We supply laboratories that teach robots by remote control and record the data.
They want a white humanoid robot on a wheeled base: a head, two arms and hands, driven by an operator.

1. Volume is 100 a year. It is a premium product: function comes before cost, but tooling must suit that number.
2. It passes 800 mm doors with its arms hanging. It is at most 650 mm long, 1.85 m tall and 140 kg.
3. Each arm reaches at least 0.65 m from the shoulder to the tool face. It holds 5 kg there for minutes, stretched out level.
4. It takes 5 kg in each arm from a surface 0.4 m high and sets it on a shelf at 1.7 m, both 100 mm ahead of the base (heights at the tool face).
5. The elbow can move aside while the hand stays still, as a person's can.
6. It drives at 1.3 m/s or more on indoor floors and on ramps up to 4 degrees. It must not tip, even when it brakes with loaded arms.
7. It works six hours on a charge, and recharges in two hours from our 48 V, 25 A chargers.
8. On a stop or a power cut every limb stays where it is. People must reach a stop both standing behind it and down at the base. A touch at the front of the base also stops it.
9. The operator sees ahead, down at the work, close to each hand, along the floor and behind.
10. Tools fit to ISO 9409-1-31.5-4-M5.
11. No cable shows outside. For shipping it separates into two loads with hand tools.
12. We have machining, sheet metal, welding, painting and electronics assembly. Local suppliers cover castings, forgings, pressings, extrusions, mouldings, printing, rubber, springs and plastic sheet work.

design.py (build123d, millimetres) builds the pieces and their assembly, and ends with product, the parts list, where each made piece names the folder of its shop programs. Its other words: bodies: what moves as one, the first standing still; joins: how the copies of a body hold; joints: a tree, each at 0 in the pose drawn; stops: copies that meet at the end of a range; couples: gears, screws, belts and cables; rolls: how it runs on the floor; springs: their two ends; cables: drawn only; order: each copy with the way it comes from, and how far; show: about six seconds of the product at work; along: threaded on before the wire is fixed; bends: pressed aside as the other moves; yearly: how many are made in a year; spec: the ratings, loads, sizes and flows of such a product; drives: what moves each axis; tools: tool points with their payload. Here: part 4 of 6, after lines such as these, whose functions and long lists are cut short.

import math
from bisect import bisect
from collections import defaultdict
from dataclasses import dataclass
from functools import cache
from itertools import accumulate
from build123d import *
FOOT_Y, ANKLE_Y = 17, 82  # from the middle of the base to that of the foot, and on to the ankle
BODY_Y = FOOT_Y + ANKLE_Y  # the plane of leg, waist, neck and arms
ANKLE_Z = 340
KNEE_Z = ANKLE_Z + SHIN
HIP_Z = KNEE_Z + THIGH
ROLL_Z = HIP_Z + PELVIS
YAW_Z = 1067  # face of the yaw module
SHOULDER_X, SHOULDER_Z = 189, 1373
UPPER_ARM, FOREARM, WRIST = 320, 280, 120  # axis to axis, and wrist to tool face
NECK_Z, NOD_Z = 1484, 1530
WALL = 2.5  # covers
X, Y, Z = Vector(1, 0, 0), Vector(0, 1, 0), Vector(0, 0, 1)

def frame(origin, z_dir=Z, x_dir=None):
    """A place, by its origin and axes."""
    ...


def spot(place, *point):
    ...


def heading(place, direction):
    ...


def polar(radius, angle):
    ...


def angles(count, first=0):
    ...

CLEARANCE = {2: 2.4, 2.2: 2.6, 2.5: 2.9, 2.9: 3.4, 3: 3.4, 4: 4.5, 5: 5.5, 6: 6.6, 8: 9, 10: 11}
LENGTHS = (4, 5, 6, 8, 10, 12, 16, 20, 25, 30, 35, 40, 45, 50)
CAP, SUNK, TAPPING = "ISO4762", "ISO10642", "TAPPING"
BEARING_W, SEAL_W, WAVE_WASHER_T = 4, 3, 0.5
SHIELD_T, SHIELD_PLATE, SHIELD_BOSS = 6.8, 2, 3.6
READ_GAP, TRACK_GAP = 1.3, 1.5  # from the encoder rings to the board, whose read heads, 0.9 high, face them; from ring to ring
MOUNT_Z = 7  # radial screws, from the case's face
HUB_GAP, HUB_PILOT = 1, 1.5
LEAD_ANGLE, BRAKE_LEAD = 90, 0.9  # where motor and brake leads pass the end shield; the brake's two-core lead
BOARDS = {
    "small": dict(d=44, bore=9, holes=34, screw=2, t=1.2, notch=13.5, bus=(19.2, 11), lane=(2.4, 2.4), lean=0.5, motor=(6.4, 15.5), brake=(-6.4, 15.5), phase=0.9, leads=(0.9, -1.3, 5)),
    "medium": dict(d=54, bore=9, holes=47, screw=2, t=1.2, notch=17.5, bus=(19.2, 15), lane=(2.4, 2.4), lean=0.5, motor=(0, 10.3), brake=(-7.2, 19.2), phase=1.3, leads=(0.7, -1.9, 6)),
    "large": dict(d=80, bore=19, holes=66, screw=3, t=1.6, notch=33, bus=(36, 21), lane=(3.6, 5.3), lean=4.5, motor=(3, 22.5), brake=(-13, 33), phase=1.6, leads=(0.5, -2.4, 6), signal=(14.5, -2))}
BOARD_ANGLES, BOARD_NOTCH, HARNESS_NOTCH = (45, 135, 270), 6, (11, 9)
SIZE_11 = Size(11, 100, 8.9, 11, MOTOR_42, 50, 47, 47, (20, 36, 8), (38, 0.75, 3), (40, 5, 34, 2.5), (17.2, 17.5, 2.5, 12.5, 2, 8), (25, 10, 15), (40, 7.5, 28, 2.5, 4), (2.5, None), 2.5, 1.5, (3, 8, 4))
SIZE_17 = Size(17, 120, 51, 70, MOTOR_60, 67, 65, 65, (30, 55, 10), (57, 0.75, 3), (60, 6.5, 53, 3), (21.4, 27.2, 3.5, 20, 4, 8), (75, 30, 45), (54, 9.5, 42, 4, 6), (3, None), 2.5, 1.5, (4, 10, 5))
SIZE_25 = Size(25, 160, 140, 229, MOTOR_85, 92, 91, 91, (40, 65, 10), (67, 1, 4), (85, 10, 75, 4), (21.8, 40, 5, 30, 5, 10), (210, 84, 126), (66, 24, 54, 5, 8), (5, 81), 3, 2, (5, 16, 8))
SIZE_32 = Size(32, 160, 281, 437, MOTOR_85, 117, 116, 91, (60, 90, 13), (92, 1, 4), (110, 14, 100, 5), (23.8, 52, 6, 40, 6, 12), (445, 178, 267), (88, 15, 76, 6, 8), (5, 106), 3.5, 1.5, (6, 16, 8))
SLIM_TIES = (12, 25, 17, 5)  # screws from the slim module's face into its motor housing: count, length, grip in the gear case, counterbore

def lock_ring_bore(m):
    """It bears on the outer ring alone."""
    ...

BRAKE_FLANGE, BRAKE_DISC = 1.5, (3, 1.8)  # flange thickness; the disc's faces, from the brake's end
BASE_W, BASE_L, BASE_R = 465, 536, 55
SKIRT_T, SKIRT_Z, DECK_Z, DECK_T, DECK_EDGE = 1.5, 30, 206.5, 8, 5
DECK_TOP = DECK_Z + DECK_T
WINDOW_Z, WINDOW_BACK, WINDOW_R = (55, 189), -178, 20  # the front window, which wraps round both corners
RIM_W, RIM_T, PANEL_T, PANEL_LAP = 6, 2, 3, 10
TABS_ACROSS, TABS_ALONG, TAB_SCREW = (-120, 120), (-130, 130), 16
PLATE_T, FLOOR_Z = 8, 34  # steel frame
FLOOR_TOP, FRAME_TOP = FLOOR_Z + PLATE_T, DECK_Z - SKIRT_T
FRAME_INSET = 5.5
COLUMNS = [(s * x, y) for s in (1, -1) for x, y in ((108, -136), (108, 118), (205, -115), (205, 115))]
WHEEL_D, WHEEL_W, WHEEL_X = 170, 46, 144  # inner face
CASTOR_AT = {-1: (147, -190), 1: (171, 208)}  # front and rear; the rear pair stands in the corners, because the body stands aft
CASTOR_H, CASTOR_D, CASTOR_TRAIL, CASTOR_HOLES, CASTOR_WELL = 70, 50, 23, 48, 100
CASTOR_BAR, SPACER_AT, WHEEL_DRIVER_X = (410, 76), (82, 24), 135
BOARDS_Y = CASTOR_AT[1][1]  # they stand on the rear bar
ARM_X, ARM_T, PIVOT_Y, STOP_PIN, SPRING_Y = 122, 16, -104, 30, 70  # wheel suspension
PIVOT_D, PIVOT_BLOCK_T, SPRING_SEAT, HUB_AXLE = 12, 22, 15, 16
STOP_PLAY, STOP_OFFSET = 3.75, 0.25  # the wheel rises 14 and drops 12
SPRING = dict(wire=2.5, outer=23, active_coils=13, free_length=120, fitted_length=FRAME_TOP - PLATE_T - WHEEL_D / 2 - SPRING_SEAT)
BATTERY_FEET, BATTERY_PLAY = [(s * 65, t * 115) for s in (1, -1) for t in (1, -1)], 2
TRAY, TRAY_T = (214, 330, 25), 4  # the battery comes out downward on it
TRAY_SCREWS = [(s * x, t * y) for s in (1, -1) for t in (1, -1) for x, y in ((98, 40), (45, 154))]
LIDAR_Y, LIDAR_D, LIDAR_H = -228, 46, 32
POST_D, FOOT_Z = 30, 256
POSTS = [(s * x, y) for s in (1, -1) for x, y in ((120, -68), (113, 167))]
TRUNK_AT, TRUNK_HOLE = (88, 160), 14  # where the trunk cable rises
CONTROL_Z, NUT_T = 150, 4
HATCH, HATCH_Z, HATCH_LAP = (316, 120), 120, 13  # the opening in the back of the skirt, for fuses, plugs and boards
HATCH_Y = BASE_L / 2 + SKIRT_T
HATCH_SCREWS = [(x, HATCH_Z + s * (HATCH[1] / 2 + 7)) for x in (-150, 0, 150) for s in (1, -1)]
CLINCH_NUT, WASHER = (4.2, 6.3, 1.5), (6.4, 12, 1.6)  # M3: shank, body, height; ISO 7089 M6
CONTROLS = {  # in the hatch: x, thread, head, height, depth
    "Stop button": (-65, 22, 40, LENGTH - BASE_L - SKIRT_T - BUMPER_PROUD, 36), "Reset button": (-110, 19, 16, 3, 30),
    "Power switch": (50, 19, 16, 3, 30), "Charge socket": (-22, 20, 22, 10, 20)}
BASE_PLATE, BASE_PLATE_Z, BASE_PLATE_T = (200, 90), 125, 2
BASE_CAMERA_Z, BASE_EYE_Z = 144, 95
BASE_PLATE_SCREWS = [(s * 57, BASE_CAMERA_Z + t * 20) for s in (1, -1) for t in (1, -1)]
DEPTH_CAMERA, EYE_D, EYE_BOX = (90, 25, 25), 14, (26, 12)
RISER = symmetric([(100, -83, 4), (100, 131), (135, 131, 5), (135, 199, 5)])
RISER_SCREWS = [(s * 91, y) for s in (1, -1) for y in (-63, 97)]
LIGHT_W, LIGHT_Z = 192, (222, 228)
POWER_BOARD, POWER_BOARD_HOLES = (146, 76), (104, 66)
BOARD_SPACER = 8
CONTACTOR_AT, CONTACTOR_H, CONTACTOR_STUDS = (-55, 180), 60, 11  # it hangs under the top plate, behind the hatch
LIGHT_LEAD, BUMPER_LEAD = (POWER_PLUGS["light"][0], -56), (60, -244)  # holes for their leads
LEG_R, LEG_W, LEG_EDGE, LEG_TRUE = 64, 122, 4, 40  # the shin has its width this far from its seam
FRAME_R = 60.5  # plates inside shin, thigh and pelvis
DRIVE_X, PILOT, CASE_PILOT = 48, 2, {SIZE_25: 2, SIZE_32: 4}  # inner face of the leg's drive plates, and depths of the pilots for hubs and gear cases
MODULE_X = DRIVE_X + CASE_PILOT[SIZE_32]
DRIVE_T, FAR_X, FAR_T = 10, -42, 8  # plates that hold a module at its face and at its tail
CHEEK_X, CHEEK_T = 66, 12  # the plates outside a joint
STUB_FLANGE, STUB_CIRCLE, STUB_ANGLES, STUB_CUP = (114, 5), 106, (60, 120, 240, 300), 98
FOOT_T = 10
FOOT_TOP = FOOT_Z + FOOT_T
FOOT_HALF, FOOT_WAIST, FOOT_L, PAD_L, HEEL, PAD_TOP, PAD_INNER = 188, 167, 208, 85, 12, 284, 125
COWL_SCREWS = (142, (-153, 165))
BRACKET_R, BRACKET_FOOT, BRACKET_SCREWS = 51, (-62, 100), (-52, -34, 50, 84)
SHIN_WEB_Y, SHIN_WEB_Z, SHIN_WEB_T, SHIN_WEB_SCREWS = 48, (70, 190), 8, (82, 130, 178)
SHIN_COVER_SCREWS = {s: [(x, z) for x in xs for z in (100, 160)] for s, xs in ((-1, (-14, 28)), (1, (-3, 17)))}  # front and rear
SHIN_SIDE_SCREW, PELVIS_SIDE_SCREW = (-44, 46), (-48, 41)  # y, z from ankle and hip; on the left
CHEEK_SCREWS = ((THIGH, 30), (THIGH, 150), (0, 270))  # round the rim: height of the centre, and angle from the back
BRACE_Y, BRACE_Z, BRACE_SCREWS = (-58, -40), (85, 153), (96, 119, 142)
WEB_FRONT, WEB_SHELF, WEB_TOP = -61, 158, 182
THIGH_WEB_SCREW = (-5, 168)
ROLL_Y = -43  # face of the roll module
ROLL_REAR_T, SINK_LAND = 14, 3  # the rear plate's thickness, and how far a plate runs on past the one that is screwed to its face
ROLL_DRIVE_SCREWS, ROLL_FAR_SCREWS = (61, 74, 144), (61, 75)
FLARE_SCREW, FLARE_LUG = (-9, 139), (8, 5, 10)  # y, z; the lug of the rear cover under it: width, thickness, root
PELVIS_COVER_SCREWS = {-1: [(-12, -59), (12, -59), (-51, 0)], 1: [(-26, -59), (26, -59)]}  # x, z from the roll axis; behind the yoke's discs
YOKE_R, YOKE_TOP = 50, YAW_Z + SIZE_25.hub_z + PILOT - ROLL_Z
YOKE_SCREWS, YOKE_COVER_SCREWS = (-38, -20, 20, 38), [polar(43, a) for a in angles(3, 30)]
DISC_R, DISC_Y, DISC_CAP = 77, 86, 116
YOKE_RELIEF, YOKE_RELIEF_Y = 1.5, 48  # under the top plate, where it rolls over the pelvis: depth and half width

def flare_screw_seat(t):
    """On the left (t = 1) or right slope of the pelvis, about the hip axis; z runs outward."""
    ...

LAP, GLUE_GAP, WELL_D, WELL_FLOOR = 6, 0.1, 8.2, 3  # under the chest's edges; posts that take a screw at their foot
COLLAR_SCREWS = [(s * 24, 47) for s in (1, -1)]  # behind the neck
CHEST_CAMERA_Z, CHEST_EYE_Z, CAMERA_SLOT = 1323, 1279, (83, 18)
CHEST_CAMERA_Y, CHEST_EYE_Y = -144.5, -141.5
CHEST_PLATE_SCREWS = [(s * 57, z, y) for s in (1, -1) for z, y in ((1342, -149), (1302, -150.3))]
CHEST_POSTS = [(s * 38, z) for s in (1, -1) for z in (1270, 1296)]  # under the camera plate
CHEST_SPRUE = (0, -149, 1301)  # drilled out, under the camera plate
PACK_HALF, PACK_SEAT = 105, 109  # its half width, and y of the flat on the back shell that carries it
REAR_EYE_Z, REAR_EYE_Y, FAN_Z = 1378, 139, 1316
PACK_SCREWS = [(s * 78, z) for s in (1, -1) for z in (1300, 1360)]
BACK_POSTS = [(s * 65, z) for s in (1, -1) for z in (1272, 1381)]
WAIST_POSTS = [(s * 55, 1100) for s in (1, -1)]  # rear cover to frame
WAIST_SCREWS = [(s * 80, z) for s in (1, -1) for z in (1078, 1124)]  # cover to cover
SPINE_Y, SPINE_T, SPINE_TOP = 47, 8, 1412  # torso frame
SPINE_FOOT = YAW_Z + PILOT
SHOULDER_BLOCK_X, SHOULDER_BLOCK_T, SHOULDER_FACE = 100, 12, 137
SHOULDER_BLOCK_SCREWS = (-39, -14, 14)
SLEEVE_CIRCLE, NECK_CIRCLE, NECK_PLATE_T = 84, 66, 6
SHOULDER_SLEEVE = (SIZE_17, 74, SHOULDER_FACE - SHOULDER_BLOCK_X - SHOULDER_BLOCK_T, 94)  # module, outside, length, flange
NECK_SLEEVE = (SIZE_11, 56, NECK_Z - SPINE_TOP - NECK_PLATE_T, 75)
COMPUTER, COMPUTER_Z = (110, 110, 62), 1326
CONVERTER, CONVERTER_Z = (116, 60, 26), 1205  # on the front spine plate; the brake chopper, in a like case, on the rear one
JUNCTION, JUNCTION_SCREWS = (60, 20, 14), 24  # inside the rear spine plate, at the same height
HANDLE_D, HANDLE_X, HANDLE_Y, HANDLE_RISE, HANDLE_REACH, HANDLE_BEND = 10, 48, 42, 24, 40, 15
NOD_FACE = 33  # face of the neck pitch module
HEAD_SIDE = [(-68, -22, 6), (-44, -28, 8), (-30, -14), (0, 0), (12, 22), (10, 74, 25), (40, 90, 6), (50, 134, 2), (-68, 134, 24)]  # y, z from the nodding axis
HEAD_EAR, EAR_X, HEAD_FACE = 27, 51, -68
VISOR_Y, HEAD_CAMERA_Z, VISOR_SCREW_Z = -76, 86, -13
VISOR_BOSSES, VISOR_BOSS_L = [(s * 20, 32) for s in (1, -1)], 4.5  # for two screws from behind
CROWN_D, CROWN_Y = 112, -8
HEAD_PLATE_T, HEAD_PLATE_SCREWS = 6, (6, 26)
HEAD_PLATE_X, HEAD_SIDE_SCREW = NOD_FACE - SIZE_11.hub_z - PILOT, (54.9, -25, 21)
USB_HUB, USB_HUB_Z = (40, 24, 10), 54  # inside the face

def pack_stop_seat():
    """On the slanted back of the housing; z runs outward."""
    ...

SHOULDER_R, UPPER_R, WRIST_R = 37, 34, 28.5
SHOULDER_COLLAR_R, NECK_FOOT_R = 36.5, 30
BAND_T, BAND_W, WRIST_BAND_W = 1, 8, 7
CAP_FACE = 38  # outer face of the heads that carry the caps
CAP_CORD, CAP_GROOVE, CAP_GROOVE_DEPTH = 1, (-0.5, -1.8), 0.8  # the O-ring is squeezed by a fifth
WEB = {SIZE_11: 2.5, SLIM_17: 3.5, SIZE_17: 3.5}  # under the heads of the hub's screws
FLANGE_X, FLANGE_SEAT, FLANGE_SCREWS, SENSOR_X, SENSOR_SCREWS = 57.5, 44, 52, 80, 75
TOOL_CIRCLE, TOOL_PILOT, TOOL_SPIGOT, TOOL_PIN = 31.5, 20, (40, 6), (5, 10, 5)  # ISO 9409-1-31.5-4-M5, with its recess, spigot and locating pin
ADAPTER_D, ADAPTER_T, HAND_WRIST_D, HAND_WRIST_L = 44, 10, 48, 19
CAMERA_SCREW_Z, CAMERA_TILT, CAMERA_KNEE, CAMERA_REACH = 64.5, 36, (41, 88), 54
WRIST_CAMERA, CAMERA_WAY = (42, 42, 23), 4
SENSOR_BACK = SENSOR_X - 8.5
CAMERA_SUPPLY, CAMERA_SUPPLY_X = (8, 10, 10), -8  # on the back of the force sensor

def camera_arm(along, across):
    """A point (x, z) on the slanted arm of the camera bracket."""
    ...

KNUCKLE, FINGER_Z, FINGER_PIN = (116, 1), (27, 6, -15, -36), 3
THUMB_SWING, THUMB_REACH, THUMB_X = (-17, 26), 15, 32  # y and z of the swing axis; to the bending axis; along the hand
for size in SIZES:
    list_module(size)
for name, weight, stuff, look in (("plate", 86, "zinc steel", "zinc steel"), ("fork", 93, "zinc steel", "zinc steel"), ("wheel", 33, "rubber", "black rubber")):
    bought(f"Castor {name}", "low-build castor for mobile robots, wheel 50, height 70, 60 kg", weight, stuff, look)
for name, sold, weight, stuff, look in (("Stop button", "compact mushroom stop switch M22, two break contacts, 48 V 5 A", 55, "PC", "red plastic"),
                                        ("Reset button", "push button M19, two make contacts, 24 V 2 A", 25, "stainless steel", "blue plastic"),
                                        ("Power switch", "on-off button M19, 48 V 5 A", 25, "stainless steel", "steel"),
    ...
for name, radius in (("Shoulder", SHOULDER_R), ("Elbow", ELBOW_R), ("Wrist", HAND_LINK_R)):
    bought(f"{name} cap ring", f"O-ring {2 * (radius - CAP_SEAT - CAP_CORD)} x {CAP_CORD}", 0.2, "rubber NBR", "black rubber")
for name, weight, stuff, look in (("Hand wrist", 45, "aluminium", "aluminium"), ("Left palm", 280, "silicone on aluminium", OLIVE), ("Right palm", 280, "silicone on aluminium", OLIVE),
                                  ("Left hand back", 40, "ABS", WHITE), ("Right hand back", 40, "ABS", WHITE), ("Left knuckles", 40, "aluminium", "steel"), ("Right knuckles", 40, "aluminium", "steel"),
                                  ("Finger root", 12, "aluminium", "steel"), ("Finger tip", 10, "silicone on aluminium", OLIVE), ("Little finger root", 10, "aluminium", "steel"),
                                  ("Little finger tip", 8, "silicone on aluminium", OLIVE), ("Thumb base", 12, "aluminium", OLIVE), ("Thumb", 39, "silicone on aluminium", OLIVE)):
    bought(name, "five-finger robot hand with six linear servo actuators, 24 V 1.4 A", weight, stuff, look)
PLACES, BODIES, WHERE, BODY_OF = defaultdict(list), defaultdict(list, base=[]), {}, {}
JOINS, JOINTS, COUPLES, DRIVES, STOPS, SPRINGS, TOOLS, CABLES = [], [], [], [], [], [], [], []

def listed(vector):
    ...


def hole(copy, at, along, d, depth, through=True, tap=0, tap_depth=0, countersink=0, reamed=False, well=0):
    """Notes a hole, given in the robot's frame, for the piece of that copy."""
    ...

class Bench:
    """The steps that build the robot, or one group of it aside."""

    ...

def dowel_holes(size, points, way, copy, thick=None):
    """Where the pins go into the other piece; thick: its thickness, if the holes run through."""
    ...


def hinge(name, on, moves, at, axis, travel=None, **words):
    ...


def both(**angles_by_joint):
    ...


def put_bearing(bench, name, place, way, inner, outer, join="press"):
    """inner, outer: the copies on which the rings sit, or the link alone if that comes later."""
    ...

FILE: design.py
class Module:
    """One joint module, built aside. fixed: the link that carries its case; output: the link on its hub."""

    def __init__(self, name, m, place, fixed, output):
        self.name, self.m, self.place, self.fixed, self.output = name, m, place, fixed, output
        self.bench = bench = Bench(f"{name} module")
        n, motor, size, spinning = m.name, m.motor, BOARDS[m.motor.board], f"{name} rotor"
        number, bore, outside = motor.bearing
        self.back = back = heading(place, Z)
        at = lambda z: place * Pos(0, 0, z)
        self.case = case = bench.put(f"Gear case {n}", place, fixed)
        inner, _ = put_bearing(bench, f"Cross roller {n}", at(m.cross_z), -back, output, case)
        lock = bench.put(f"Lock ring {n}", place, fixed, -back)  # drawn tight on the bearing, with thread locker
        for a in angles(2):
            hole(lock, spot(place, *polar((lock_ring_bore(m) + m.lock[0] - 1) / 4, a), 0), back, 2, m.cross_z)  # for the pin socket
        self.hub = hub = bench.put(f"Output hub {n}", place, output, -back, on=(inner, "press"))
        flange = bench.put(f"Output flange {n}", place, output, back, on=(inner, "press"))
        tube = bench.put(f"Wire tube {n}", place, output, back, on=(hub, "glue"))
        self.cup = bench.put(f"Flexspline {n}", at(m.cup_z), output, back)
        bench.bolt_circle(CAP, m.cup[4], place, m.cup[3], angles(m.cup[5]), m.cup_z + m.cup[2], -1, [(self.cup, m.cup[2]), (flange, m.cup_z - m.cross_z - HUB_PILOT)], hub)
        spline = bench.put(f"Circular spline {n}", at(m.spline_z), fixed, back)
        self.pins = [spot(place, *polar(m.hub[2] / 2, a), m.hub_z) for a in angles(2, 0 if m.mount[1] else 90 / m.hub[4])]  # they carry the torque, and clock the link to the encoder
        bench.dowels(m.dowel, self.pins, -back, hub, m.hub[1])

        aside = Bench(f"{name} input")  # the wave generator goes onto its shaft in the open, and the two enter the greased gear together
        housing = aside.put(f"Motor housing {n}", place, fixed, back)
        aside.put(f"Lip seal {bore}", at(m.floor_z + 0.2), fixed, back, on=(housing, "press"))
        front, _ = put_bearing(aside, f"Bearing {number}", at(m.floor_z + SEAL_W + 0.5), back, spinning, housing)
        brake, disc = aside.put_unit([(f"Brake body {motor.od}", at(m.brake_z), fixed), (f"Brake disc {motor.od}", at(m.brake_z), spinning)], back)
        if m.slim or m.tail < m.rim:
            aside.bolt_circle(CAP, motor.brake[4], place, motor.brake[3], angles(3, 30), m.brake_z + BRAKE_FLANGE, -1, [(brake, BRAKE_FLANGE)], housing, round(BRAKE_FLANGE + m.floor), m.floor)
        shaft = aside.put(f"Rotor shaft {n}", place, spinning, back, on=(front, "press"))
        JOINS.append([shaft, disc, "glue"])
        self.cam = aside.put(f"Wave generator {n}", at(m.spline_z), spinning, -back, on=(shaft, "glue"))  # the flats drive; retaining compound holds it on the shoulder
        bench.put_group(aside, back, 100)
        _, width, circle, tie = m.spline
        if m.slim:
            count, length, grip, counterbore = SLIM_TIES
            head = m.spline_z + m.pilot[1] - grip
            bench.bolt_circle(CAP, tie, place, circle, angles(count, 15), head, 1, [(case, grip), (spline, width - 2 * m.pilot[1])], housing, length, well=head, well_d=counterbore)
        elif m.tail < m.rim:
            bench.bolt_circle(CAP, tie, place, circle, angles(12, 15), m.brake_z + 2, -1, [(housing, m.floor + 2), (spline, width)], case)
        else:
            bench.bolt_circle(CAP, tie, place, circle, angles(6), m.brake_z + BRAKE_FLANGE, -1, [(brake, BRAKE_FLANGE), (housing, m.floor), (spline, width)], case)
        self.stator, self.rotor = bench.put_unit([(f"Stator {motor.od}", at(m.stack_z), fixed), (f"Rotor {motor.od}", at(m.stack_z), spinning)], back)
        JOINS.extend([[self.stator, housing, "glue"], [self.rotor, shaft, "glue"]])
        _, rear = put_bearing(bench, f"Bearing {number}", at(m.shield_z - SHIELD_BOSS), back, shaft, fixed)
        bench.put(f"Wave washer {outside}", at(m.shield_z - SHIELD_BOSS + BEARING_W), fixed, back)
        shield = bench.put(f"End shield {motor.od}", at(m.shield_z), fixed, back, on=(rear, "glue"))  # the ring is bonded under the wave washer's preload
        hole(shield, spot(place, *polar(motor.lead_r, LEAD_ANGLE), m.board_z), -back, size["leads"][2], SHIELD_T)
        bench.bolt_round(2.5 if m.mount[1] else 2, place, m.shield_z + SHIELD_T / 2 - 0.1, [(a, m.tail / 2) for a in angles(3)], housing, shield, motor.od + 1, length=6 if m.mount[1] else 5)
        bench.put(f"Rotor encoder ring {bore}", at(m.shield_z + SHIELD_PLATE + 0.3), spinning, back, on=(shaft, "glue"))
        bench.put(f"Output encoder ring {motor.tube[0]}", at(m.board_z - READ_GAP - 1.5), output, back, on=(tube, "glue"))
        self.board = bench.put(f"Driver board {motor.board}", at(m.board_z), fixed, back)
        bench.bolt_circle(CAP, size["screw"], place, size["holes"], BOARD_ANGLES, m.board_z + size["t"], -1, [(self.board, size["t"])], shield, 2 * size["screw"] + (size["screw"] < 3), SHIELD_T)

    def drives(self, on, moves, axis, travel, speed, at=None, through=None, **words):
        """The axis that it moves. through: the joint of its own output, where a belt lies between."""
        m, origin = self.m, self.place.position
        hinge(self.name, on, moves, at or origin, axis, travel, **words)
        hinge(f"{self.name} rotor", self.fixed, f"{self.name} rotor", origin, axis)
        COUPLES.append({"follows": f"{self.name} rotor", "drive": through or self.name, "ratio": -m.ratio if on == self.fixed else m.ratio, "between": [self.cam, self.cup], "unit": True})
        DRIVES.append({"joint": self.name, "by": [self.stator, self.rotor], "rated": m.rated, "peak": m.limit or m.peak, "speed": speed, "brake": True})

    def into(self, bench, housing, radius, heads=None):
        """It slides into a housing, and radial screws hold it; where no band hides their heads they lie open."""
        m = self.m
        bench.put_group(self.bench, -self.back)
        bench.bolt_round(m.mount[0], self.place, MOUNT_Z, heads or [(a, radius) for a in angles(m.hub[4])], housing, self.case, m.case, (m.case - m.cross[1]) / 2)

    def onto(self, bench, plate):
        """It stands on a plate, and screws go into its face."""
        bench.put_group(self.bench, self.back)
        bench.bolt_circle(SUNK, self.m.mount[0], self.place, self.m.mount[1], angles(8, 22.5), CASE_PILOT[self.m] - DRIVE_T, 1, [(plate, DRIVE_T - CASE_PILOT[self.m])], self.case)

    def bolt_hub(self, bench, link, thick, standard=SUNK):
        """Screws along the axis, through a link and into the hub."""
        _, hub_t, circle, d, count = self.m.hub
        length = max(v for v in LENGTHS if v <= thick + min(hub_t - 0.3, 2.3 * d))
        bench.bolt_circle(standard, d, self.place, circle, angles(count, 180 / count), self.m.hub_z - thick, 1, [(link, thick)], self.hub, length, hub_t)
        dowel_holes(self.m.dowel, self.pins, -self.back, link, thick)

    def pin_hub(self, bench, link, radius, heads=None, floor=None):
        """The hub's dowels enter the floor of a link's socket; radial screws, seated close above the hub, keep it on. floor: its thickness, where it is thin."""
        m, d = self.m, self.m.hub[3]
        bench.bolt_round(d, self.place, m.radial_z, heads or [(a, radius) for a in angles(m.hub[4])], link, self.hub, m.hub[0], sunk_to=d)
        dowel_holes(m.dowel, self.pins, -self.back, link, floor)


def spots(place, pairs, z):
    return [spot(place, u, v, z) for u, v in pairs]


def on_body(x=0, y=0, z=0):
    return Vector(x, BODY_Y + y, z)


def across(pairs, y):
    """Points (x, z) at a distance y from the plane of the body."""
    return [on_body(x, y, z) for x, z in pairs]


BODY = Pos(0, BODY_Y, 0)
ORIGIN = Location()


# ---------------------------------------------------------------- base
def build_wheel(robot, floor, s, side):
    link, wheel_link, out = f"{side} swing arm", f"{side} wheel", X * s
    pivot = lambda x: Vector(s * x, PIVOT_Y, WHEEL_D / 2)
    face = ARM_X - 0.2
    bench = Bench(f"{side} wheel")
    arm = bench.put("Swing arm", frame(pivot(ARM_X + ARM_T / 2), X, Y), link)
    bench.put("Pivot bush", frame(pivot(ARM_X), out), link, out, on=(arm, "press"))
    seat = Vector(s * (ARM_X + ARM_T / 2), SPRING_Y, WHEEL_D / 2 + SPRING_SEAT)
    guide = bench.put("Spring guide", Pos(seat), link)
    bench.bolt(CAP, 6, [seat + Z * 10], -Z, [(guide, 10)], arm)
    pivot_block = bench.put("Pivot block", frame(pivot(face - PIVOT_BLOCK_T / 2), X, Y), "base", -out)
    bench.put("Pivot screw", frame(pivot(face), out), "base", out, 40)
    hole(pivot_block, pivot(face), -out, 8.5, PIVOT_BLOCK_T, True, 10, PIVOT_BLOCK_T)
    stop = bench.bolt(CAP, 6, [pivot(face) + Y * STOP_PIN], -out, [], pivot_block, 12, PIVOT_BLOCK_T)[0]
    axle = frame((s * (ARM_X + ARM_T), 0, WHEEL_D / 2), out, Y)
    stator, wheel = bench.put_unit([("Hub motor stator", axle, link), ("Hub motor wheel", axle, wheel_link)], out)
    bench.bolt_circle(CAP, 5, axle, 30, angles(4, 45), -ARM_T, 1, [(arm, ARM_T)], stator)
    robot.put_group(bench, Z)
    robot.bolt(SUNK, 6, [Vector(s * (face - PIVOT_BLOCK_T / 2), PIVOT_Y + y, FLOOR_Z) for y in (-5, STOP_PIN + 3)], Z, [(floor, PLATE_T)], pivot_block)
    spring = robot.put("Wheel spring", Pos(seat), link)
    SPRINGS.append({"copy": spring, "from": [link, listed(seat)], "to": ["base", listed(seat + Z * SPRING["fitted_length"])]})
    swing = round(math.degrees((STOP_OFFSET + STOP_PLAY) / STOP_PIN), 1)
    hinge(f"{side} suspension", "base", link, pivot(ARM_X), X, (0, swing), holds_by="load")  # 0 is a level floor; in a dip it drops 6.7 degrees more, to the same screw
    STOPS.append({"joint": f"{side} suspension", "at": swing, "between": [arm, stop]})
    hinge(f"{side} wheel", link, wheel_link, axle.position, X)
    DRIVES.append({"joint": f"{side} wheel", "by": [stator, wheel], "rated": 6, "peak": 18, "speed": 1020, "brake": True})
    return [f"{side} wheel", wheel]


def wheel_driver_seat(s):
    return Pos(s * WHEEL_DRIVER_X, BOARDS_Y, CASTOR_H + PLATE_T) * Rot(0, 0, 90 + 90 * s)


def build_castors(robot, floor, t, end):
    bench, rolling, (out, along) = Bench(f"{end} castors"), [], CASTOR_AT[t]
    place = Pos(0, along, CASTOR_H) * Rot(0, 0, 90 - 90 * t)
    bar, top = bench.put("Castor bar", place, "base"), PLATE_T
    for s, side in ((1, "left"), (-1, "right")):
        name, swivel = f"{end} {side} castor", Pos(s * out, along, CASTOR_H) * Rot(0, 0, -90)
        axle = swivel * Pos(-CASTOR_TRAIL, 0, CASTOR_D / 2 - CASTOR_H)
        plate, _, wheel = bench.put_unit([("Castor plate", swivel, "base"), ("Castor fork", swivel, name), ("Castor wheel", axle, f"{name} wheel")], -Z)
        bench.bolt_circle(CAP, 6, swivel, CASTOR_HOLES * math.sqrt(2), angles(4, 45), -2, 1, [(plate, 2)], bar, 8, PLATE_T)
        hinge(name, "base", name, swivel.position, Z)
        hinge(f"{name} wheel", name, f"{name} wheel", axle.position, X)
        rolling.append([f"{name} wheel", wheel])
    if t > 0:
        boards = [("Power board", place * Pos(0, 0, top), [(u * POWER_BOARD_HOLES[0] / 2, v * POWER_BOARD_HOLES[1] / 2) for u in (1, -1) for v in (1, -1)])]
        boards += [("Driver board large", wheel_driver_seat(s), [polar(BOARDS["large"]["holes"] / 2, a) for a in BOARD_ANGLES]) for s in (1, -1)]
        for piece, seat, holes in boards:
            bench.put_each("Board spacer", [seat * Pos(u, v) for u, v in holes], "base")
            board = bench.put(piece, seat * Pos(0, 0, BOARD_SPACER), "base")
            bench.bolt(CAP, 3, spots(seat, holes, BOARD_SPACER + 1.6), -Z, [(board, BOARD_SPACER + 1.6)], bar, 16, PLATE_T)
    feet = [(u * SPACER_AT[0], along + v * SPACER_AT[1]) for u in (1, -1) for v in (1, -1)]
    robot.put_each("Castor spacer", [Pos(x, y, FLOOR_TOP) for x, y in feet], "base")
    robot.put_group(bench, Z)
    for foot in spots(ORIGIN, feet, CASTOR_H + PLATE_T):
        washer = robot.put("Washer M6", Pos(foot), "base")
        robot.bolt(CAP, 6, [foot + Z * WASHER[2]], -Z, [(washer, WASHER[2]), (bar, CASTOR_H + PLATE_T - FLOOR_TOP)], floor, 45, PLATE_T)
    return rolling


def bolt_depth_camera(bench, place, holder, link):
    way = heading(place, -Y)
    camera = bench.put("Depth camera", place, link, way)
    bench.bolt(CAP, 3, [spot(place, x, DEPTH_CAMERA[2] + 3, 0) for x in (22.5, -22.5)], way, [(holder, 3)], camera, 6)


def bolt_wide_camera(bench, place, holder, link):
    camera = bench.put("Wide camera", place, link, -Y)
    bench.bolt(CAP, 2, [spot(place, x, EYE_BOX[1] + 3, 0) for x in (9, -9)], -Y, [(holder, 3)], camera, 6)


def put_control(bench, piece, place, wall, link):
    out = heading(place, Z)
    bench.put(piece, place, link, out)
    bench.put(f"{piece} nut", place * Pos(0, 0, -wall - NUT_T), link, -out, 40)


def build_base(robot):
    floor = robot.put("Floor plate", Pos(0, 0, FLOOR_Z), "base")
    robot.put("Bumper", Pos(0, FRAME_INSET - BASE_L / 2, FLOOR_Z), "base", -Y, on=(floor, "glue"))
    robot.put("Grommet", Pos(*BUMPER_LEAD, FLOOR_TOP), "base", on=(floor, "press"))
    for (x, y), column in zip(COLUMNS, columns := robot.put_each("Column", [Pos(x, y, FLOOR_TOP) for x, y in COLUMNS], "base")):
        robot.bolt(SUNK, 8, [Vector(x, y, FLOOR_Z)], Z, [(floor, PLATE_T)], column)
    wheels = [build_wheel(robot, floor, 1, "left"), build_wheel(robot, floor, -1, "right")]
    wheels += build_castors(robot, floor, -1, "front") + build_castors(robot, floor, 1, "rear")

    bench = Bench("top plate")
    top = bench.put("Top plate", Pos(0, 0, FRAME_TOP - PLATE_T), "base")
    for x, y in (TRUNK_AT, (0, LIDAR_Y)):
        bench.put("Grommet", Pos(x, y, FRAME_TOP), "base", on=(top, "press"))
    posts = bench.put_each("Post", [Pos(x, y, FRAME_TOP) for x, y in POSTS], "base")
    for (x, y), post in zip(POSTS, posts):
        bench.bolt(CAP, 8, [Vector(x, y, FRAME_TOP - PLATE_T)], Z, [(top, PLATE_T)], post)
    for s in (1, -1):
        seat = Vector(s * (ARM_X + ARM_T / 2), SPRING_Y, FRAME_TOP - PLATE_T - 10)
        bench.bolt(CAP, 6, [seat], Z, [(bench.put("Spring guide", Pos(seat), "base", -Z), 10)], top, 16, PLATE_T)
    seat = frame((*CONTACTOR_AT, FRAME_TOP - PLATE_T), -Z)
    bench.bolt(CAP, 4, spots(seat, [(30, 0), (-30, 0)], 3), Z, [(bench.put("Contactor", seat, "base", -Z), 3)], top, 10, PLATE_T)
    robot.put_group(bench, Z)
    for (x, y), column in zip(COLUMNS, columns):
        robot.bolt(SUNK, 8, [Vector(x, y, FRAME_TOP)], -Z, [(top, PLATE_T)], column)

    bench = Bench("skirt")
    skirt = bench.put("Skirt", ORIGIN, "base")
    nuts = bench.put_each("Clinch nut", [frame((x, BASE_L / 2 - SKIRT_T, z), -Y) for x, z in HATCH_SCREWS], "base", -Y, 20)
    JOINS.extend([nut, skirt, "press"] for nut in nuts)
    panel = bench.put("Front panel", ORIGIN, "base", -Z, on=(skirt, "glue"))
    for place in (ORIGIN, Pos(0, 0, sum(WINDOW_Z)) * Rot(0, 180, 0)):
        bench.put("Light rim", place, "base", -Y, on=(panel, "glue"))
    robot.put_group(bench, Z)
    bench, behind = Bench("base cameras"), SKIRT_T + PANEL_T - BASE_L / 2
    holder = bench.put("Base camera holder", Pos(0, behind, BASE_CAMERA_Z), "base")
    bolt_depth_camera(bench, Pos(0, behind, BASE_CAMERA_Z), holder, "base")
    bolt_wide_camera(bench, Pos(0, behind, BASE_EYE_Z), holder, "base")
    robot.put_group(bench, Z, path=[[0, 83, 0], [0, 0, 200]])
    plate = robot.put("Base camera plate", frame((0, behind - PANEL_T, BASE_PLATE_Z), -Y, X), "base", -Y)
    robot.bolt(TAPPING, 2.9, [Vector(x, behind - PANEL_T - BASE_PLATE_T, z) for x, z in BASE_PLATE_SCREWS], Y, [(plate, BASE_PLATE_T), (panel, PANEL_T)], holder, 13)

    bench = Bench("hatch")
    hatch = bench.put("Hatch", frame((0, HATCH_Y, HATCH_Z), -Y, X), "base")
    for piece, (x, *_) in CONTROLS.items():
        put_control(bench, piece, frame((x, HATCH_Y, CONTROL_Z), Y), SKIRT_T, "base")
    robot.put_group(bench, Y)
    for (x, z), nut in zip(HATCH_SCREWS, nuts):
        robot.bolt(CAP, 3, [Vector(x, HATCH_Y, z)], -Y, [(hatch, 2 * SKIRT_T - 0.9)], nut, 5, 0.9 + CLINCH_NUT[2])

    bench = Bench("deck")
    deck = bench.put("Deck", Pos(0, 0, DECK_Z), "base")
    riser = bench.put("Riser", Pos(0, 0, DECK_TOP), "base")
    bench.bolt(TAPPING, 2.9, spots(ORIGIN, RISER_SCREWS, DECK_TOP + 3), -Z, [(riser, 3)], deck, 9.5, DECK_T)
    bench.put("Light strip", Pos(0, RISER[0][1], LIGHT_Z[0]), "base", -Y, on=(riser, "glue"))
    lidar = bench.put("Lidar", Pos(0, LIDAR_Y, DECK_TOP), "base")
    bench.bolt_circle(SUNK, 3, Pos(0, LIDAR_Y), 32, angles(3, 90), DECK_Z, 1, [(deck, DECK_T)], lidar, 12)
    robot.put_group(bench, Z)
    tabs = [(x, s * (BASE_L / 2 - TAB_SCREW)) for s in (1, -1) for x in TABS_ACROSS] + [(s * (BASE_W / 2 - TAB_SCREW), y) for s in (1, -1) for y in TABS_ALONG]
    robot.bolt(SUNK, 4, spots(ORIGIN, tabs, DECK_TOP), -Z, [(deck, DECK_T), (skirt, SKIRT_T)], top, 16, PLATE_T)

    bench = Bench("battery")
    tray, battery = bench.put("Battery tray", Pos(0, 0, FLOOR_Z - TRAY_T), "base"), bench.put("Battery", Pos(0, 0, FLOOR_Z), "base")
    bench.bolt(SUNK, 5, spots(ORIGIN, BATTERY_FEET, FLOOR_Z - TRAY_T), Z, [(tray, TRAY_T)], battery)
    robot.put_group(bench, -Z, 160)
    robot.bolt(SUNK, 5, spots(ORIGIN, TRAY_SCREWS, FLOOR_Z - TRAY_T), Z, [(tray, TRAY_T)], floor, 10, PLATE_T)
    return posts, wheels


# ---------------------------------------------------------------- leg and waist
# The controller folds the leg as a Z: by the absolute encoders it ties the ankle's range to the knee's angle, in straight lines from row to row.
# A straight leg only leans, so that the robot stays on its castors; the knee's last degrees need the shin forward, so that the thigh clears the heel.
ANKLE_END, KNEE_END, HIP_TRAVEL = 90, 142, (-30, 90)  # the folded knee leaves 26 open between shin and pelvis, for a finger
ANKLE_LEAN, KNEE_FOLD = 20, 110  # the ankle's limit under a straight knee, and the knee's angle that frees it to its end
ANKLE_BY_KNEE = [(0, [0, ANKLE_LEAN]), (KNEE_FOLD, [0, ANKLE_END]), (130, [0, ANKLE_END]), (KNEE_END, [60, ANKLE_END])]
TUCKED = {"hip": HIP_TRAVEL[1], **both(shoulder_pitch=30, shoulder_roll=10)}
# It also slows and stops wheels, leg, waist and arms, so that weight, payload (from the force sensors) and braking force together bear inside the castors.
CASTOR_MARGIN = 55  # however they trail
BALANCE_Y = [CASTOR_AT[-1][1] + CASTOR_TRAIL + CASTOR_MARGIN, CASTOR_AT[1][1] - CASTOR_TRAIL - CASTOR_MARGIN]


def leg_module(name, z, fixed, output, trunk=Z):
    """trunk: the way in which the cable leaves its tail."""
    return Module(name, SIZE_32, frame(on_body(MODULE_X, 0, z), -X, trunk), fixed, output)


def put_stub(bench, place, plate, link, outer_link, thick=FAR_T):
    """A stub axle over a module's tail, and its bearing. Returns the bearing's outer ring."""
    way = heading(place, Z)
    stub = bench.put("Stub axle", place, link, way)
    bench.bolt_circle(CAP, 4, place, STUB_CIRCLE, STUB_ANGLES, STUB_FLANGE[1], -1, [(stub, STUB_FLANGE[1])], plate, 12, thick)
    return put_bearing(bench, "Support bearing", place * Pos(0, 0, CHEEK_X + FAR_X + 0.5), way, stub, outer_link)[1]


def clamp_trunk(bench, plate, y, z):
    """On the outer face of a left cheek plate."""
    place = frame((CHEEK_X + CHEEK_T, y, z), X, -Y)
    clamp = bench.put("Cable clamp", place, BODY_OF[plate], X, 30)
    bench.bolt(CAP, 3, [spot(place, 10, 0, 3)], -X, [(clamp, 3)], plate)


def screw_to_side(bench, cover, plate, axis_z, y, z):
    bench.bolt(SUNK, 3, [on_body(LEG_W / 2, y, axis_z + z)], -X, [(cover, LEG_W / 2 - DRIVE_X - DRIVE_T)], plate, 8, DRIVE_T)

def build_shin():
    bench = Bench("shin")
    drive = bench.put("Shin drive plate", frame(on_body(DRIVE_X, 0, ANKLE_Z), X, Y), "shin")
    ankle, knee = leg_module("ankle", ANKLE_Z, "shin", "base"), leg_module("knee", KNEE_Z, "shin", "thigh", -Z)
    ankle.onto(bench, drive)
    knee.onto(bench, drive)
    far = bench.put("Shin far plate", frame(on_body(FAR_X, 0, ANKLE_Z), X, Y), "shin", -X)
    rings = [put_stub(bench, frame(on_body(FAR_X, 0, z), -X, Y * s), far, "shin", link) for z, s, link in ((ANKLE_Z, -1, "base"), (KNEE_Z, 1, "thigh"))]
    for s, piece in ((-1, "Shin front cover"), (1, "Shin rear cover")):
        middle = s * (SHIN_WEB_Y + SHIN_WEB_T / 2)
        web = bench.put("Shin web", frame(on_body(0, middle + SHIN_WEB_T / 2, ANKLE_Z), -Y, X), "shin", Y * s)
        for plate, x, way, thick in ((drive, DRIVE_X + DRIVE_T, -X, DRIVE_T), (far, FAR_X, X, FAR_T)):
            bench.bolt(SUNK, 4, [on_body(x, middle, ANKLE_Z + z) for z in SHIN_WEB_SCREWS], way, [(plate, thick)], web, 20)
        cover, holes = bench.put(piece, Pos(on_body(z=ANKLE_Z)), "shin", Y * s), [(x, ANKLE_Z + z) for x, z in SHIN_COVER_SCREWS[s]]
        if s < 0:
            bench.bolt(TAPPING, 2.2, across(holes, -SHIN_WEB_Y), -Y, [(web, SHIN_WEB_T)], cover, 13)
            screw_to_side(bench, cover, drive, ANKLE_Z, *SHIN_SIDE_SCREW)
        else:
            bench.bolt(SUNK, 3, across(holes, LEG_R), -Y, [(cover, LEG_R - SHIN_WEB_Y - SHIN_WEB_T)], web, 12, SHIN_WEB_T)
    ankle.drives("base", "shin", X, (0, ANKLE_END), 60, after={"knee": KNEE_FOLD, **TUCKED}, limits=[{"knee": angle, "range": travel} for angle, travel in ANKLE_BY_KNEE])
    knee.drives("shin", "thigh", -X, (0, KNEE_END), 60, after={"ankle": ANKLE_LEAN, **TUCKED})

    bracket = bench.put("Drive bracket", frame(on_body(CHEEK_X, 0, ANKLE_Z), X, Y), "base", X)
    ankle.bolt_hub(bench, bracket, CHEEK_T - PILOT, CAP)
    clamp_trunk(bench, bracket, TRUNK_AT[1], ANKLE_Z - 42)
    support = bench.put("Support bracket", frame(on_body(-CHEEK_X, 0, ANKLE_Z), -X, -Y), "base", -X, on=(rings[0], "press"))
    foot = bench.put("Foot plate", Pos(0, FOOT_Y, FOOT_Z), "base", -Z)
    bench.put("Grommet", Pos(*TRUNK_AT, FOOT_TOP), "base", Z, 15, on=(foot, "press"))
    for s, copy in ((1, bracket), (-1, support)):
        bench.bolt(SUNK, 6, [on_body(s * (CHEEK_X + CHEEK_T / 2), y, FOOT_Z) for y in BRACKET_SCREWS], Z, [(foot, FOOT_T)], copy, 20)
    return bench, foot, ankle, knee, rings[1]


def build_pelvis():
    bench = Bench("pelvis")
    drive = bench.put("Pelvis drive plate", frame(on_body(DRIVE_X, 0, HIP_Z), X, Y), "pelvis")
    hip = leg_module("hip", HIP_Z, "pelvis", "thigh")
    hip.onto(bench, drive)
    far = bench.put("Pelvis far plate", frame(on_body(FAR_X, 0, HIP_Z), X, Y), "pelvis", -X)
    hip_ring = put_stub(bench, frame(on_body(FAR_X, 0, HIP_Z), -X, -Y), far, "pelvis", "thigh")
    aside = Bench("roll drive")
    front = aside.put("Roll front plate", frame(on_body(0, ROLL_Y + PILOT, ROLL_Z), -Y, X), "pelvis")
    roll = Module("waist roll", SIZE_25, frame(on_body(0, ROLL_Y, ROLL_Z), Y, -X), "pelvis", "yoke")
    roll.onto(aside, front)
    bench.put_group(aside, -Y)
    rear = bench.put("Roll rear plate", frame(on_body(0, -FAR_X, ROLL_Z), -Y, X), "pelvis", Y)
    for plate, y, thick, s in ((front, ROLL_Y + PILOT - DRIVE_T, DRIVE_T, 1), (rear, -FAR_X, ROLL_REAR_T, -1)):
        bench.bolt(SUNK, 5, [on_body(DRIVE_X + DRIVE_T, y + s * thick / 2, HIP_Z + z) for z in ROLL_DRIVE_SCREWS], -X, [(drive, DRIVE_T)], plate, 16)
        bench.bolt(SUNK, 4, across([(FAR_X + FAR_T / 2, HIP_Z + z) for z in ROLL_FAR_SCREWS], y), Y * s, [(plate, thick)], far, thick + 6)
    roll_ring = put_stub(bench, frame(on_body(0, -FAR_X, ROLL_Z), Y, X), rear, "pelvis", "yoke", ROLL_REAR_T)
    covers = []
    for piece, plate, s, grip, thick in (("Pelvis front cover", front, -1, LEG_R + ROLL_Y + PILOT - DRIVE_T, DRIVE_T), ("Pelvis rear cover", rear, 1, LEG_R + FAR_X, ROLL_REAR_T)):
        covers.append(cover := bench.put(piece, Pos(on_body(z=HIP_Z)), "pelvis", Y * s))
        bench.bolt(SUNK, 3, across([(x, ROLL_Z + z) for x, z in PELVIS_COVER_SCREWS[s]], s * LEG_R), Y * -s, [(cover, grip)], plate, 20 if s < 0 else 25, thick)
    screw_to_side(bench, covers[0], drive, HIP_Z, *PELVIS_SIDE_SCREW)
    for t in (1, -1):
        seat = Pos(on_body(z=HIP_Z)) * flare_screw_seat(t)
        bench.bolt(TAPPING, 2.2, [seat.position], -heading(seat, Z), [(covers[0], WALL)], covers[1], 6.5, FLARE_LUG[1])
    hip.drives("thigh", "pelvis", X, HIP_TRAVEL, 60)
    roll.drives("pelvis", "yoke", Y, (-20, 20), 60, after=both(shoulder_roll=35))  # a hanging hand has the thigh beside it
    return bench, hip, roll, hip_ring, roll_ring


def build_leg(robot, posts):
    shin, foot, ankle, knee, knee_ring = build_shin()
    robot.put_group(shin, Z)
    for (x, y), post in zip(POSTS, posts):
        robot.bolt(SUNK, 8, [Vector(x, y, FOOT_TOP)], -Z, [(foot, FOOT_T)], post)
    for piece, s, y in zip(("Toe cowl", "Heel cowl"), (-1, 1), COWL_SCREWS[1]):
        cowl = robot.put(piece, Pos(0, FOOT_Y), "base", Y * s, 350)
        robot.bolt(SUNK, 4, [Vector(t * COWL_SCREWS[0], FOOT_Y + y, PAD_TOP) for t in (1, -1)], -Z, [(cowl, PAD_TOP - FOOT_TOP)], foot, 25, FOOT_T)

    drive = robot.put("Thigh drive plate", frame(on_body(CHEEK_X, 0, KNEE_Z), X, Y), "thigh", X)
    knee.bolt_hub(robot, drive, CHEEK_T - PILOT, CAP)
    pelvis, hip, roll, hip_ring, roll_ring = build_pelvis()
    robot.put_group(pelvis, -X, path=[[-SIZE_32.dowel[2] - PILOT - 1, 0, 0], [0, -250, 0]])
    hip.bolt_hub(robot, drive, CHEEK_T - PILOT, CAP)
    for z in (KNEE_Z + 56, HIP_Z - 56):
        clamp_trunk(robot, drive, BODY_Y, z)
    brace = robot.put("Thigh brace", frame(on_body(0, BRACE_Y[1], KNEE_Z), -Y, X), "thigh", -X)
    web = robot.put("Thigh web cover", Pos(on_body(z=KNEE_Z)), "thigh", -X)
    lip = robot.put("Hip lip", Pos(on_body(0, WEB_FRONT, KNEE_Z + WEB_SHELF)), "thigh", -Y, on=(web, "glue"))
    support = robot.put("Thigh support plate", frame(on_body(-CHEEK_X, 0, KNEE_Z), -X, -Y), "thigh", -X, on=(knee_ring, "press"))
    JOINS.append([support, hip_ring, "press"])
    for s, plate in ((1, drive), (-1, support)):
        outside = s * (CHEEK_X + CHEEK_T)
        robot.bolt(CAP, 6, [on_body(outside, sum(BRACE_Y) / 2, KNEE_Z + z) for z in BRACE_SCREWS], X * -s, [(plate, CHEEK_T)], brace, 25)
        robot.bolt(TAPPING, 2.9, [on_body(outside, THIGH_WEB_SCREW[0], KNEE_Z + THIGH_WEB_SCREW[1])], X * -s, [(plate, CHEEK_T)], web, 19)
        cover = robot.put("Thigh cover", Pos(on_body(z=KNEE_Z)) * Rot(0, 0, 90 - 90 * s), "thigh", X * s)
        for z, a in CHEEK_SCREWS:
            outward = Vector(0, *polar(1, a))
            robot.bolt(SUNK, 3, [on_body(s * (CHEEK_X + CHEEK_T / 2), 0, KNEE_Z + z) + outward * LEG_R], -outward, [(cover, LEG_R - FRAME_R)], plate)
    return ankle, knee, hip, roll, roll_ring, lip


def build_torso():
    bench = Bench("torso frame")
    base = bench.put("Torso base plate", frame(on_body(z=SPINE_FOOT), -Z, X), "torso")
    yaw = Module("waist yaw", SIZE_25, frame(on_body(z=YAW_Z), Z, X), "torso", "yoke")
    yaw.onto(bench, base)
    yaw.drives("yoke", "torso", Z, (-90, 90), 90)
    outer, spines = SPINE_Y + SPINE_T, []
    for s, name in ((-1, "front"), (1, "rear")):
        aside = Bench(f"{name} spine")
        spines.append(spine := aside.put("Spine plate", frame(on_body(0, s * SPINE_Y, 0), Y * s, X * -s), "torso"))
        if s > 0:
            computer = aside.put("Computer", Pos(on_body(0, outer, COMPUTER_Z)), "torso", Y)
            aside.bolt(SUNK, 4, across([(u * 43, COMPUTER_Z + v * 43) for u in (1, -1) for v in (1, -1)], SPINE_Y), Y, [(spine, SPINE_T)], computer)
            fan = aside.put("Fan", Pos(on_body(0, outer + COMPUTER[2], FAN_Z)), "torso", Y)
            aside.bolt(CAP, 3, across([(u * 25, FAN_Z + v * 25) for u in (1, -1) for v in (1, -1)], outer + COMPUTER[2] + 15), -Y, [(fan, 15)], computer)
            junction = aside.put("Junction block", Pos(on_body(0, SPINE_Y, CONVERTER_Z)), "torso", -Y)
            aside.bolt(CAP, 3, across([(u * JUNCTION_SCREWS, CONVERTER_Z) for u in (1, -1)], SPINE_Y - JUNCTION[2]), Y, [(junction, JUNCTION[2])], spine, 20, SPINE_T)
        unit = aside.put("Converter" if s < 0 else "Brake chopper", Pos(on_body(0, s * outer, CONVERTER_Z)) * Rot(0, 0, 90 + 90 * s), "torso", Y * s)
        aside.bolt(CAP, 3, across([(u * 53, CONVERTER_Z + v * 22) for u in (1, -1) for v in (1, -1)], s * (outer + 3)), Y * -s, [(unit, 3)], spine, 10, SPINE_T)
        bench.put_group(aside, Y * s)
        bench.bolt(SUNK, 5, [on_body(x, s * (SPINE_Y + SPINE_T / 2), SPINE_FOOT - DRIVE_T) for x in (-56, -28, 28, 56)], Z, [(base, DRIVE_T)], spine, 20)
    top = bench.put("Yoke top plate", frame(on_body(z=ROLL_Z + YOKE_TOP), -Z, X), "yoke", -Z)
    yaw.bolt_hub(bench, top, CHEEK_T - PILOT - YOKE_RELIEF)
    shoulders = []
    for s, side in ((1, "left"), (-1, "right")):
        shoulder = bench.put("Shoulder block", frame(on_body(s * SHOULDER_BLOCK_X, 0, SHOULDER_Z), X * s, Y * s), "torso", X * s)
        for t, spine in zip((-1, 1), spines):
            bench.bolt(SUNK, 5, across([(s * (SHOULDER_BLOCK_X + SHOULDER_BLOCK_T / 2), SHOULDER_Z + z) for z in SHOULDER_BLOCK_SCREWS], t * outer), Y * -t, [(spine, SPINE_T)], shoulder)
        place = frame(on_body(s * SHOULDER_FACE, 0, SHOULDER_Z), X * -s, -Z)
        sleeve = bench.put("Shoulder sleeve", place, "torso", X * s)
        bench.bolt_circle(CAP, 4, place, SLEEVE_CIRCLE, angles(4, 45), SHOULDER_SLEEVE[2] - 5, 1, [(sleeve, 5)], shoulder, 16, SHOULDER_BLOCK_T)
        shoulders.append(Module(f"{side} shoulder pitch", SIZE_17, place, "torso", f"{side} shoulder"))
        shoulders[-1].into(bench, sleeve, SHOULDER_SLEEVE[1] / 2)
    deck = SPINE_TOP + NECK_PLATE_T
    plate = bench.put("Neck plate", Pos(on_body(z=SPINE_TOP)), "torso")
    for t, spine in zip((-1, 1), spines):
        bench.bolt(SUNK, 4, [on_body(x, t * (SPINE_Y + SPINE_T / 2 - 1), deck) for x in (-62, 0, 62)], -Z, [(plate, NECK_PLATE_T)], spine)
    place = frame(on_body(z=NECK_Z), -Z, X)
    sleeve = bench.put("Neck sleeve", place, "torso")
    bench.bolt_circle(CAP, 3, place, NECK_CIRCLE, angles(4, 45), NECK_SLEEVE[2] - 5, 1, [(sleeve, 5)], plate, 10, NECK_PLATE_T)
    neck = Module("neck yaw", SIZE_11, place, "torso", "neck")
    neck.into(bench, sleeve, NECK_SLEEVE[1] / 2)
    collar = bench.put("Collar", BODY, "torso")
    bench.bolt(CAP, 3, [on_body(x, y, deck + 5) for x, y in COLLAR_SCREWS], -Z, [(collar, 5)], plate, 10, NECK_PLATE_T, well=45)
    handle = bench.put("Handle", Pos(on_body(0, HANDLE_Y, deck)), "torso")
    for s in (1, -1):
        bench.bolt(CAP, 5, [on_body(s * HANDLE_X, HANDLE_Y, SPINE_TOP)], Z, [(plate, NECK_PLATE_T)], handle, path=[[0, 0, -150], [s * 200, 0, 0]])
    return bench, top, spines, yaw, shoulders, neck


def build_yoke(robot, roll, roll_ring, torso, top):
    drive = robot.put("Yoke drive plate", frame(on_body(0, -CHEEK_X, ROLL_Z), -Y, X), "yoke", -Y)
    roll.bolt_hub(robot, drive, CHEEK_T - PILOT)
    support = robot.put("Yoke support plate", frame(on_body(0, CHEEK_X, ROLL_Z), Y, -X), "yoke", Y, on=(roll_ring, "press"))
    robot.put_group(torso, Z)
    for s, plate in ((-1, drive), (1, support)):
        robot.bolt(SUNK, 6, across([(x, ROLL_Z + YOKE_TOP - CHEEK_T / 2) for x in YOKE_SCREWS], s * (CHEEK_X + CHEEK_T)), Y * -s, [(plate, CHEEK_T)], top)
        cover = robot.put("Yoke cover", Pos(on_body(z=ROLL_Z)) * Rot(0, 0, 90 + 90 * s), "yoke", Y * s)
        floor = DISC_Y - 1.5
        robot.bolt(SUNK, 3, across([(x, ROLL_Z + z) for x, z in YOKE_COVER_SCREWS], s * floor), Y * -s, [(cover, floor - CHEEK_X - CHEEK_T)], plate, tapped=CHEEK_T)
        robot.put("Yoke disc", frame(on_body(0, s * floor, ROLL_Z), Y * s), "yoke", Y * s, on=(cover, "glue"))


def dress_torso(robot, spines):
    outer = SPINE_Y + SPINE_T
    rear = robot.put("Waist rear cover", BODY, "torso", Y)
    robot.bolt(CAP, 4, across(WAIST_POSTS, outer + 5), -Y, [(rear, 5)], spines[1], 12, SPINE_T, well=40)
    back = robot.put("Back shell", BODY, "torso", Y, 300)
    robot.bolt(CAP, 4, across(BACK_POSTS, outer + WELL_FLOOR), -Y, [(back, WELL_FLOOR)], spines[1], 10, SPINE_T, path=[[0, 70, 0]])
    bench = Bench("back housing")
    housing = bench.put("Back housing", BODY, "torso")
    bench.put("Wide camera", Pos(on_body(0, REAR_EYE_Y + EYE_BOX[1], REAR_EYE_Z)) * Rot(0, 0, 180), "torso", -Y, on=(housing, "glue"))
    put_control(bench, "Stop button", BODY * pack_stop_seat(), WALL, "torso")
    robot.put_group(bench, Y)
    robot.bolt(TAPPING, 2.9, across(PACK_SCREWS, PACK_SEAT + 4), -Y, [(housing, 4)], back, 13, well=70)
    bench = Bench("chest")
    chest = bench.put("Chest shell", BODY, "torso")
    hole(chest, on_body(*CHEST_SPRUE) - Y * 2, Y, 8, 6)
    bolt_depth_camera(bench, Pos(on_body(0, CHEST_CAMERA_Y, CHEST_CAMERA_Z)), chest, "torso")
    bolt_wide_camera(bench, Pos(on_body(0, CHEST_EYE_Y, CHEST_EYE_Z)), chest, "torso")
    for piece in ("Left flank", "Right flank", "Left shoulder cowl", "Right shoulder cowl"):
        bench.put(piece, BODY, "torso", Y, on=(chest, "glue"))
    robot.put_group(bench, -Y, 350)
    robot.bolt(CAP, 4, across(CHEST_POSTS, -outer - WELL_FLOOR), Y, [(chest, WELL_FLOOR)], spines[0], 10, SPINE_T, path=[[0, -115, 0]])
    plate = robot.put("Chest plate", BODY, "torso", -Y)
    for x, z, y in CHEST_PLATE_SCREWS:
        robot.bolt(TAPPING, 2.2, [on_body(x, y, z)], Y, [(plate, 1.2)], chest, 6.5, well=2)
    front = robot.put("Waist front cover", BODY, "torso", -Y)
    robot.bolt(TAPPING, 2.9, across(WAIST_SCREWS, 4), -Y, [(rear, 4)], front, 13, well=90)


def housing_frame(origin, twist, pitch):
    return frame(origin, twist.cross(pitch), twist)


def build_head(robot, neck):
    centre = on_body(z=NOD_Z)
    place, bench = housing_frame(centre, -Z, X), Bench("neck link")
    link = bench.put("Neck link", place, "neck")
    nod = Module("neck pitch", SIZE_11, place * frame((0, NOD_FACE, 0), -Y, X + Z), "neck", "head")
    nod.into(bench, link, WRIST_R)
    plate = bench.put("Head plate", frame(centre + X * HEAD_PLATE_X, X, Y), "head", X)
    nod.bolt_hub(bench, plate, HEAD_PLATE_T - PILOT)
    robot.put_group(bench, Z)
    neck.pin_hub(robot, link, NECK_FOOT_R)
    bench, top = Bench("head"), HEAD_SIDE[-1][1]
    shell = bench.put("Head shell", Pos(centre), "head")
    bolt_depth_camera(bench, Pos(centre + Vector(0, VISOR_Y + 3, HEAD_CAMERA_Z)), shell, "head")
    hub = bench.put("USB hub", Pos(centre + Vector(0, HEAD_FACE + WALL, USB_HUB_Z)) * Rot(0, 0, 180), "head", path=[[0, 10, 0], [0, 0, -150]])
    bench.bolt(SUNK, 3, [centre + Vector(s * 14, HEAD_FACE, USB_HUB_Z) for s in (1, -1)], Y, [(shell, WALL)], hub)
    microphone = bench.put("Microphone", Pos(centre + Vector(0, CROWN_Y, top)), "head")
    bench.bolt(CAP, 3, [centre + Vector(s * 25, CROWN_Y, top - WALL) for s in (1, -1)], Z, [(shell, WALL)], microphone)
    for s, piece in ((1, "Left head trim"), (-1, "Right head trim")):
        bench.put(piece, Pos(centre), "head", X * s, on=(shell, "glue"))
    robot.put_group(bench, -Y)
    robot.bolt(SUNK, 3, [centre + Vector(HEAD_PLATE_X + HEAD_PLATE_T / 2, HEAD_FACE, z) for z in HEAD_PLATE_SCREWS], Y, [(shell, WALL)], plate)
    robot.bolt(SUNK, 3, [centre + Vector(HEAD_SIDE_SCREW)], -X, [(shell, HEAD_SIDE_SCREW[0] - HEAD_PLATE_X - HEAD_PLATE_T)], plate, 16, HEAD_PLATE_T)
    visor = robot.put("Visor", Pos(centre), "head", -Y)
    robot.bolt(TAPPING, 2.2, [centre + Vector(x, HEAD_FACE + VISOR_BOSS_L, z) for x, z in VISOR_BOSSES], -Y, [(shell, VISOR_BOSS_L)], visor, 9.5)
    robot.bolt(TAPPING, 2.2, [centre + Vector(0, HEAD_FACE - 5, VISOR_SCREW_Z)], Y, [(visor, 5)], shell, 9.5, well=4)
    neck.drives("torso", "neck", Z, (-90, 90), 120)
    nod.drives("neck", "head", X, (-35, 35), 120)
    return nod


# ---------------------------------------------------------------- arms and hands
def put_band(bench, piece, place, z, link):
    bench.put(piece, place * Pos(0, 0, z), link, in_place="opened")  # it is stretched over the housing


def put_capped_link(bench, piece, place, link, module, cap):
    """A link on the hub of a pitch module, and the cap over its screws."""
    way = heading(place, Y)
    copy = bench.put(piece, place, link, way)
    module.bolt_hub(bench, copy, WEB[module.m], SUNK if module.m is SIZE_11 else CAP)
    aside, face = Bench(f"{link} cap"), place * frame((0, CAP_FACE, 0), Y)
    lid = aside.put(cap, face, link)
    cord = aside.put(f"{cap} ring", face * Pos(0, 0, sum(CAP_GROOVE) / 2), link, on=(lid, "press"), in_place="opened")
    bench.put_group(aside, way, 30)
    JOINS.append([cord, copy, "press"])  # only the ring's squeeze grips
    return copy


def build_hand(bench, tool, adapter, s, side):
    link, place = f"{side} hand", tool * frame((0, 0, WRIST), -X.cross(Z), Z)
    parts = [(piece, place, link) for piece in ("Hand wrist", f"{side.title()} palm", f"{side.title()} hand back", f"{side.title()} knuckles")]
    bend, joints = heading(place, -Z), []
    for finger, z in zip(("index", "middle", "ring", "little"), FINGER_Z):
        name, knuckle, kind = f"{side} {finger} finger", place * Pos(*KNUCKLE, s * z), "Little finger" if finger == "little" else "Finger"
        joints.append((name, link, knuckle.position, bend, (0, 72), len(parts), 3))
        parts += [(f"{kind} root", knuckle, name), (f"{kind} tip", knuckle, name)]
    swing = place * Pos(THUMB_X, THUMB_SWING[0], s * THUMB_SWING[1])
    root = swing * Pos(0, -THUMB_REACH)
    joints += [(f"{side} thumb swing", link, swing.position, heading(place, X) * -s, (0, 80), len(parts), 1), (f"{side} thumb", f"{side} thumb swing", root.position, -bend, (-10, 25), len(parts) + 1, len(parts))]
    parts += [("Thumb base", swing, f"{side} thumb swing"), ("Thumb", root, f"{side} thumb")]
    copies = bench.put_unit(parts, heading(tool, Z))
    for name, on, at, axis, travel, moving, fixed in joints:
        hinge(name, on, name, at, axis, travel)  # a finger's second joint follows by a link, and is drawn stiff
        DRIVES.append({"joint": name, "by": [copies[fixed], copies[moving]], "rated": 0.8, "peak": 1.2, "speed": 100, "brake": True})  # the actuator's screw locks itself
    bench.bolt_round(2.5, tool, WRIST + ADAPTER_T / 2 + 0.5, [(a, HAND_WRIST_D / 2) for a in angles(4)[1:]], copies[0], adapter, ADAPTER_D)  # unevenly spaced: the hand fits one way


def build_tool_end(bench, hand_link, tool, s, side):
    link, down = f"{side} hand", heading(tool, Z)
    heads = [(a, WRIST_R - BAND_T) for a in angles(4, 45)]
    flange = bench.put("Tool flange", tool, link, down)
    bench.bolt_round(2.5, tool, FLANGE_SCREWS, heads, hand_link, flange, FLANGE_SEAT, 8)
    aside = Bench(f"{side} force sensor")
    sensor = aside.put("Force sensor", tool, link)
    aside.put("Camera supply", tool * frame((CAMERA_SUPPLY_X, 0, SENSOR_BACK), -Y, X), link, -down, on=(sensor, "glue"))
    bench.put_group(aside, down)
    bench.bolt_round(2.5, tool, SENSOR_SCREWS, heads, flange, sensor, FLANGE_SEAT)
    for z in (FLANGE_SCREWS, SENSOR_SCREWS):
        put_band(bench, "Wrist band", tool, z, link)
    pin = [spot(tool, TOOL_CIRCLE / 2, 0, WRIST)]
    bench.dowels(TOOL_PIN, pin, down, sensor, 6, False)
    adapter = bench.put("Hand adapter", tool * Pos(0, 0, WRIST), link, down)
    dowel_holes(TOOL_PIN, pin, down, adapter, ADAPTER_T)
    bench.bolt_circle(SUNK, 5, tool, TOOL_CIRCLE, angles(4, 45), WRIST + ADAPTER_T, -1, [(adapter, ADAPTER_T)], sensor, 16)
    build_hand(bench, tool, adapter, s, side)
    TOOLS.append({"on": sensor, "at": listed(spot(tool, 0, 0, WRIST)), "payload_kg": 5})
    bracket = bench.put("Camera bracket", tool, link, X * s)
    bench.bolt(CAP, 4, [spot(tool, 45, y, CAMERA_SCREW_Z) for y in (7, -7)], X * -s, [(bracket, 45 - WRIST_R)], flange, 25, well=8)
    for y in (7, -7):  # on to the curved face of the saddle
        hole(bracket, spot(tool, WRIST_R, y, CAMERA_SCREW_Z), X * -s, CLEARANCE[4], 2)
    hole(flange, spot(tool, WRIST_R, 0, CAMERA_SCREW_Z), X * -s, CAMERA_WAY, WRIST_R - 14)
    c, n = polar(1, CAMERA_TILT)
    x, z = camera_arm(CAMERA_REACH + WRIST_CAMERA[0] / 2, WRIST_CAMERA[2] / 2 - 2)
    place = tool * frame((x, 0, z), (c, 0, -n), Vector(n, 0, c))
    camera, _ = bench.put_unit([("Wrist camera", place, link), ("Wrist camera glass", place, link)], heading(place, X))
    bench.bolt(CAP, 3, spots(place, [(0, 10), (0, -10)], 3), heading(place, -Z), [(bracket, 3)], camera, 6)
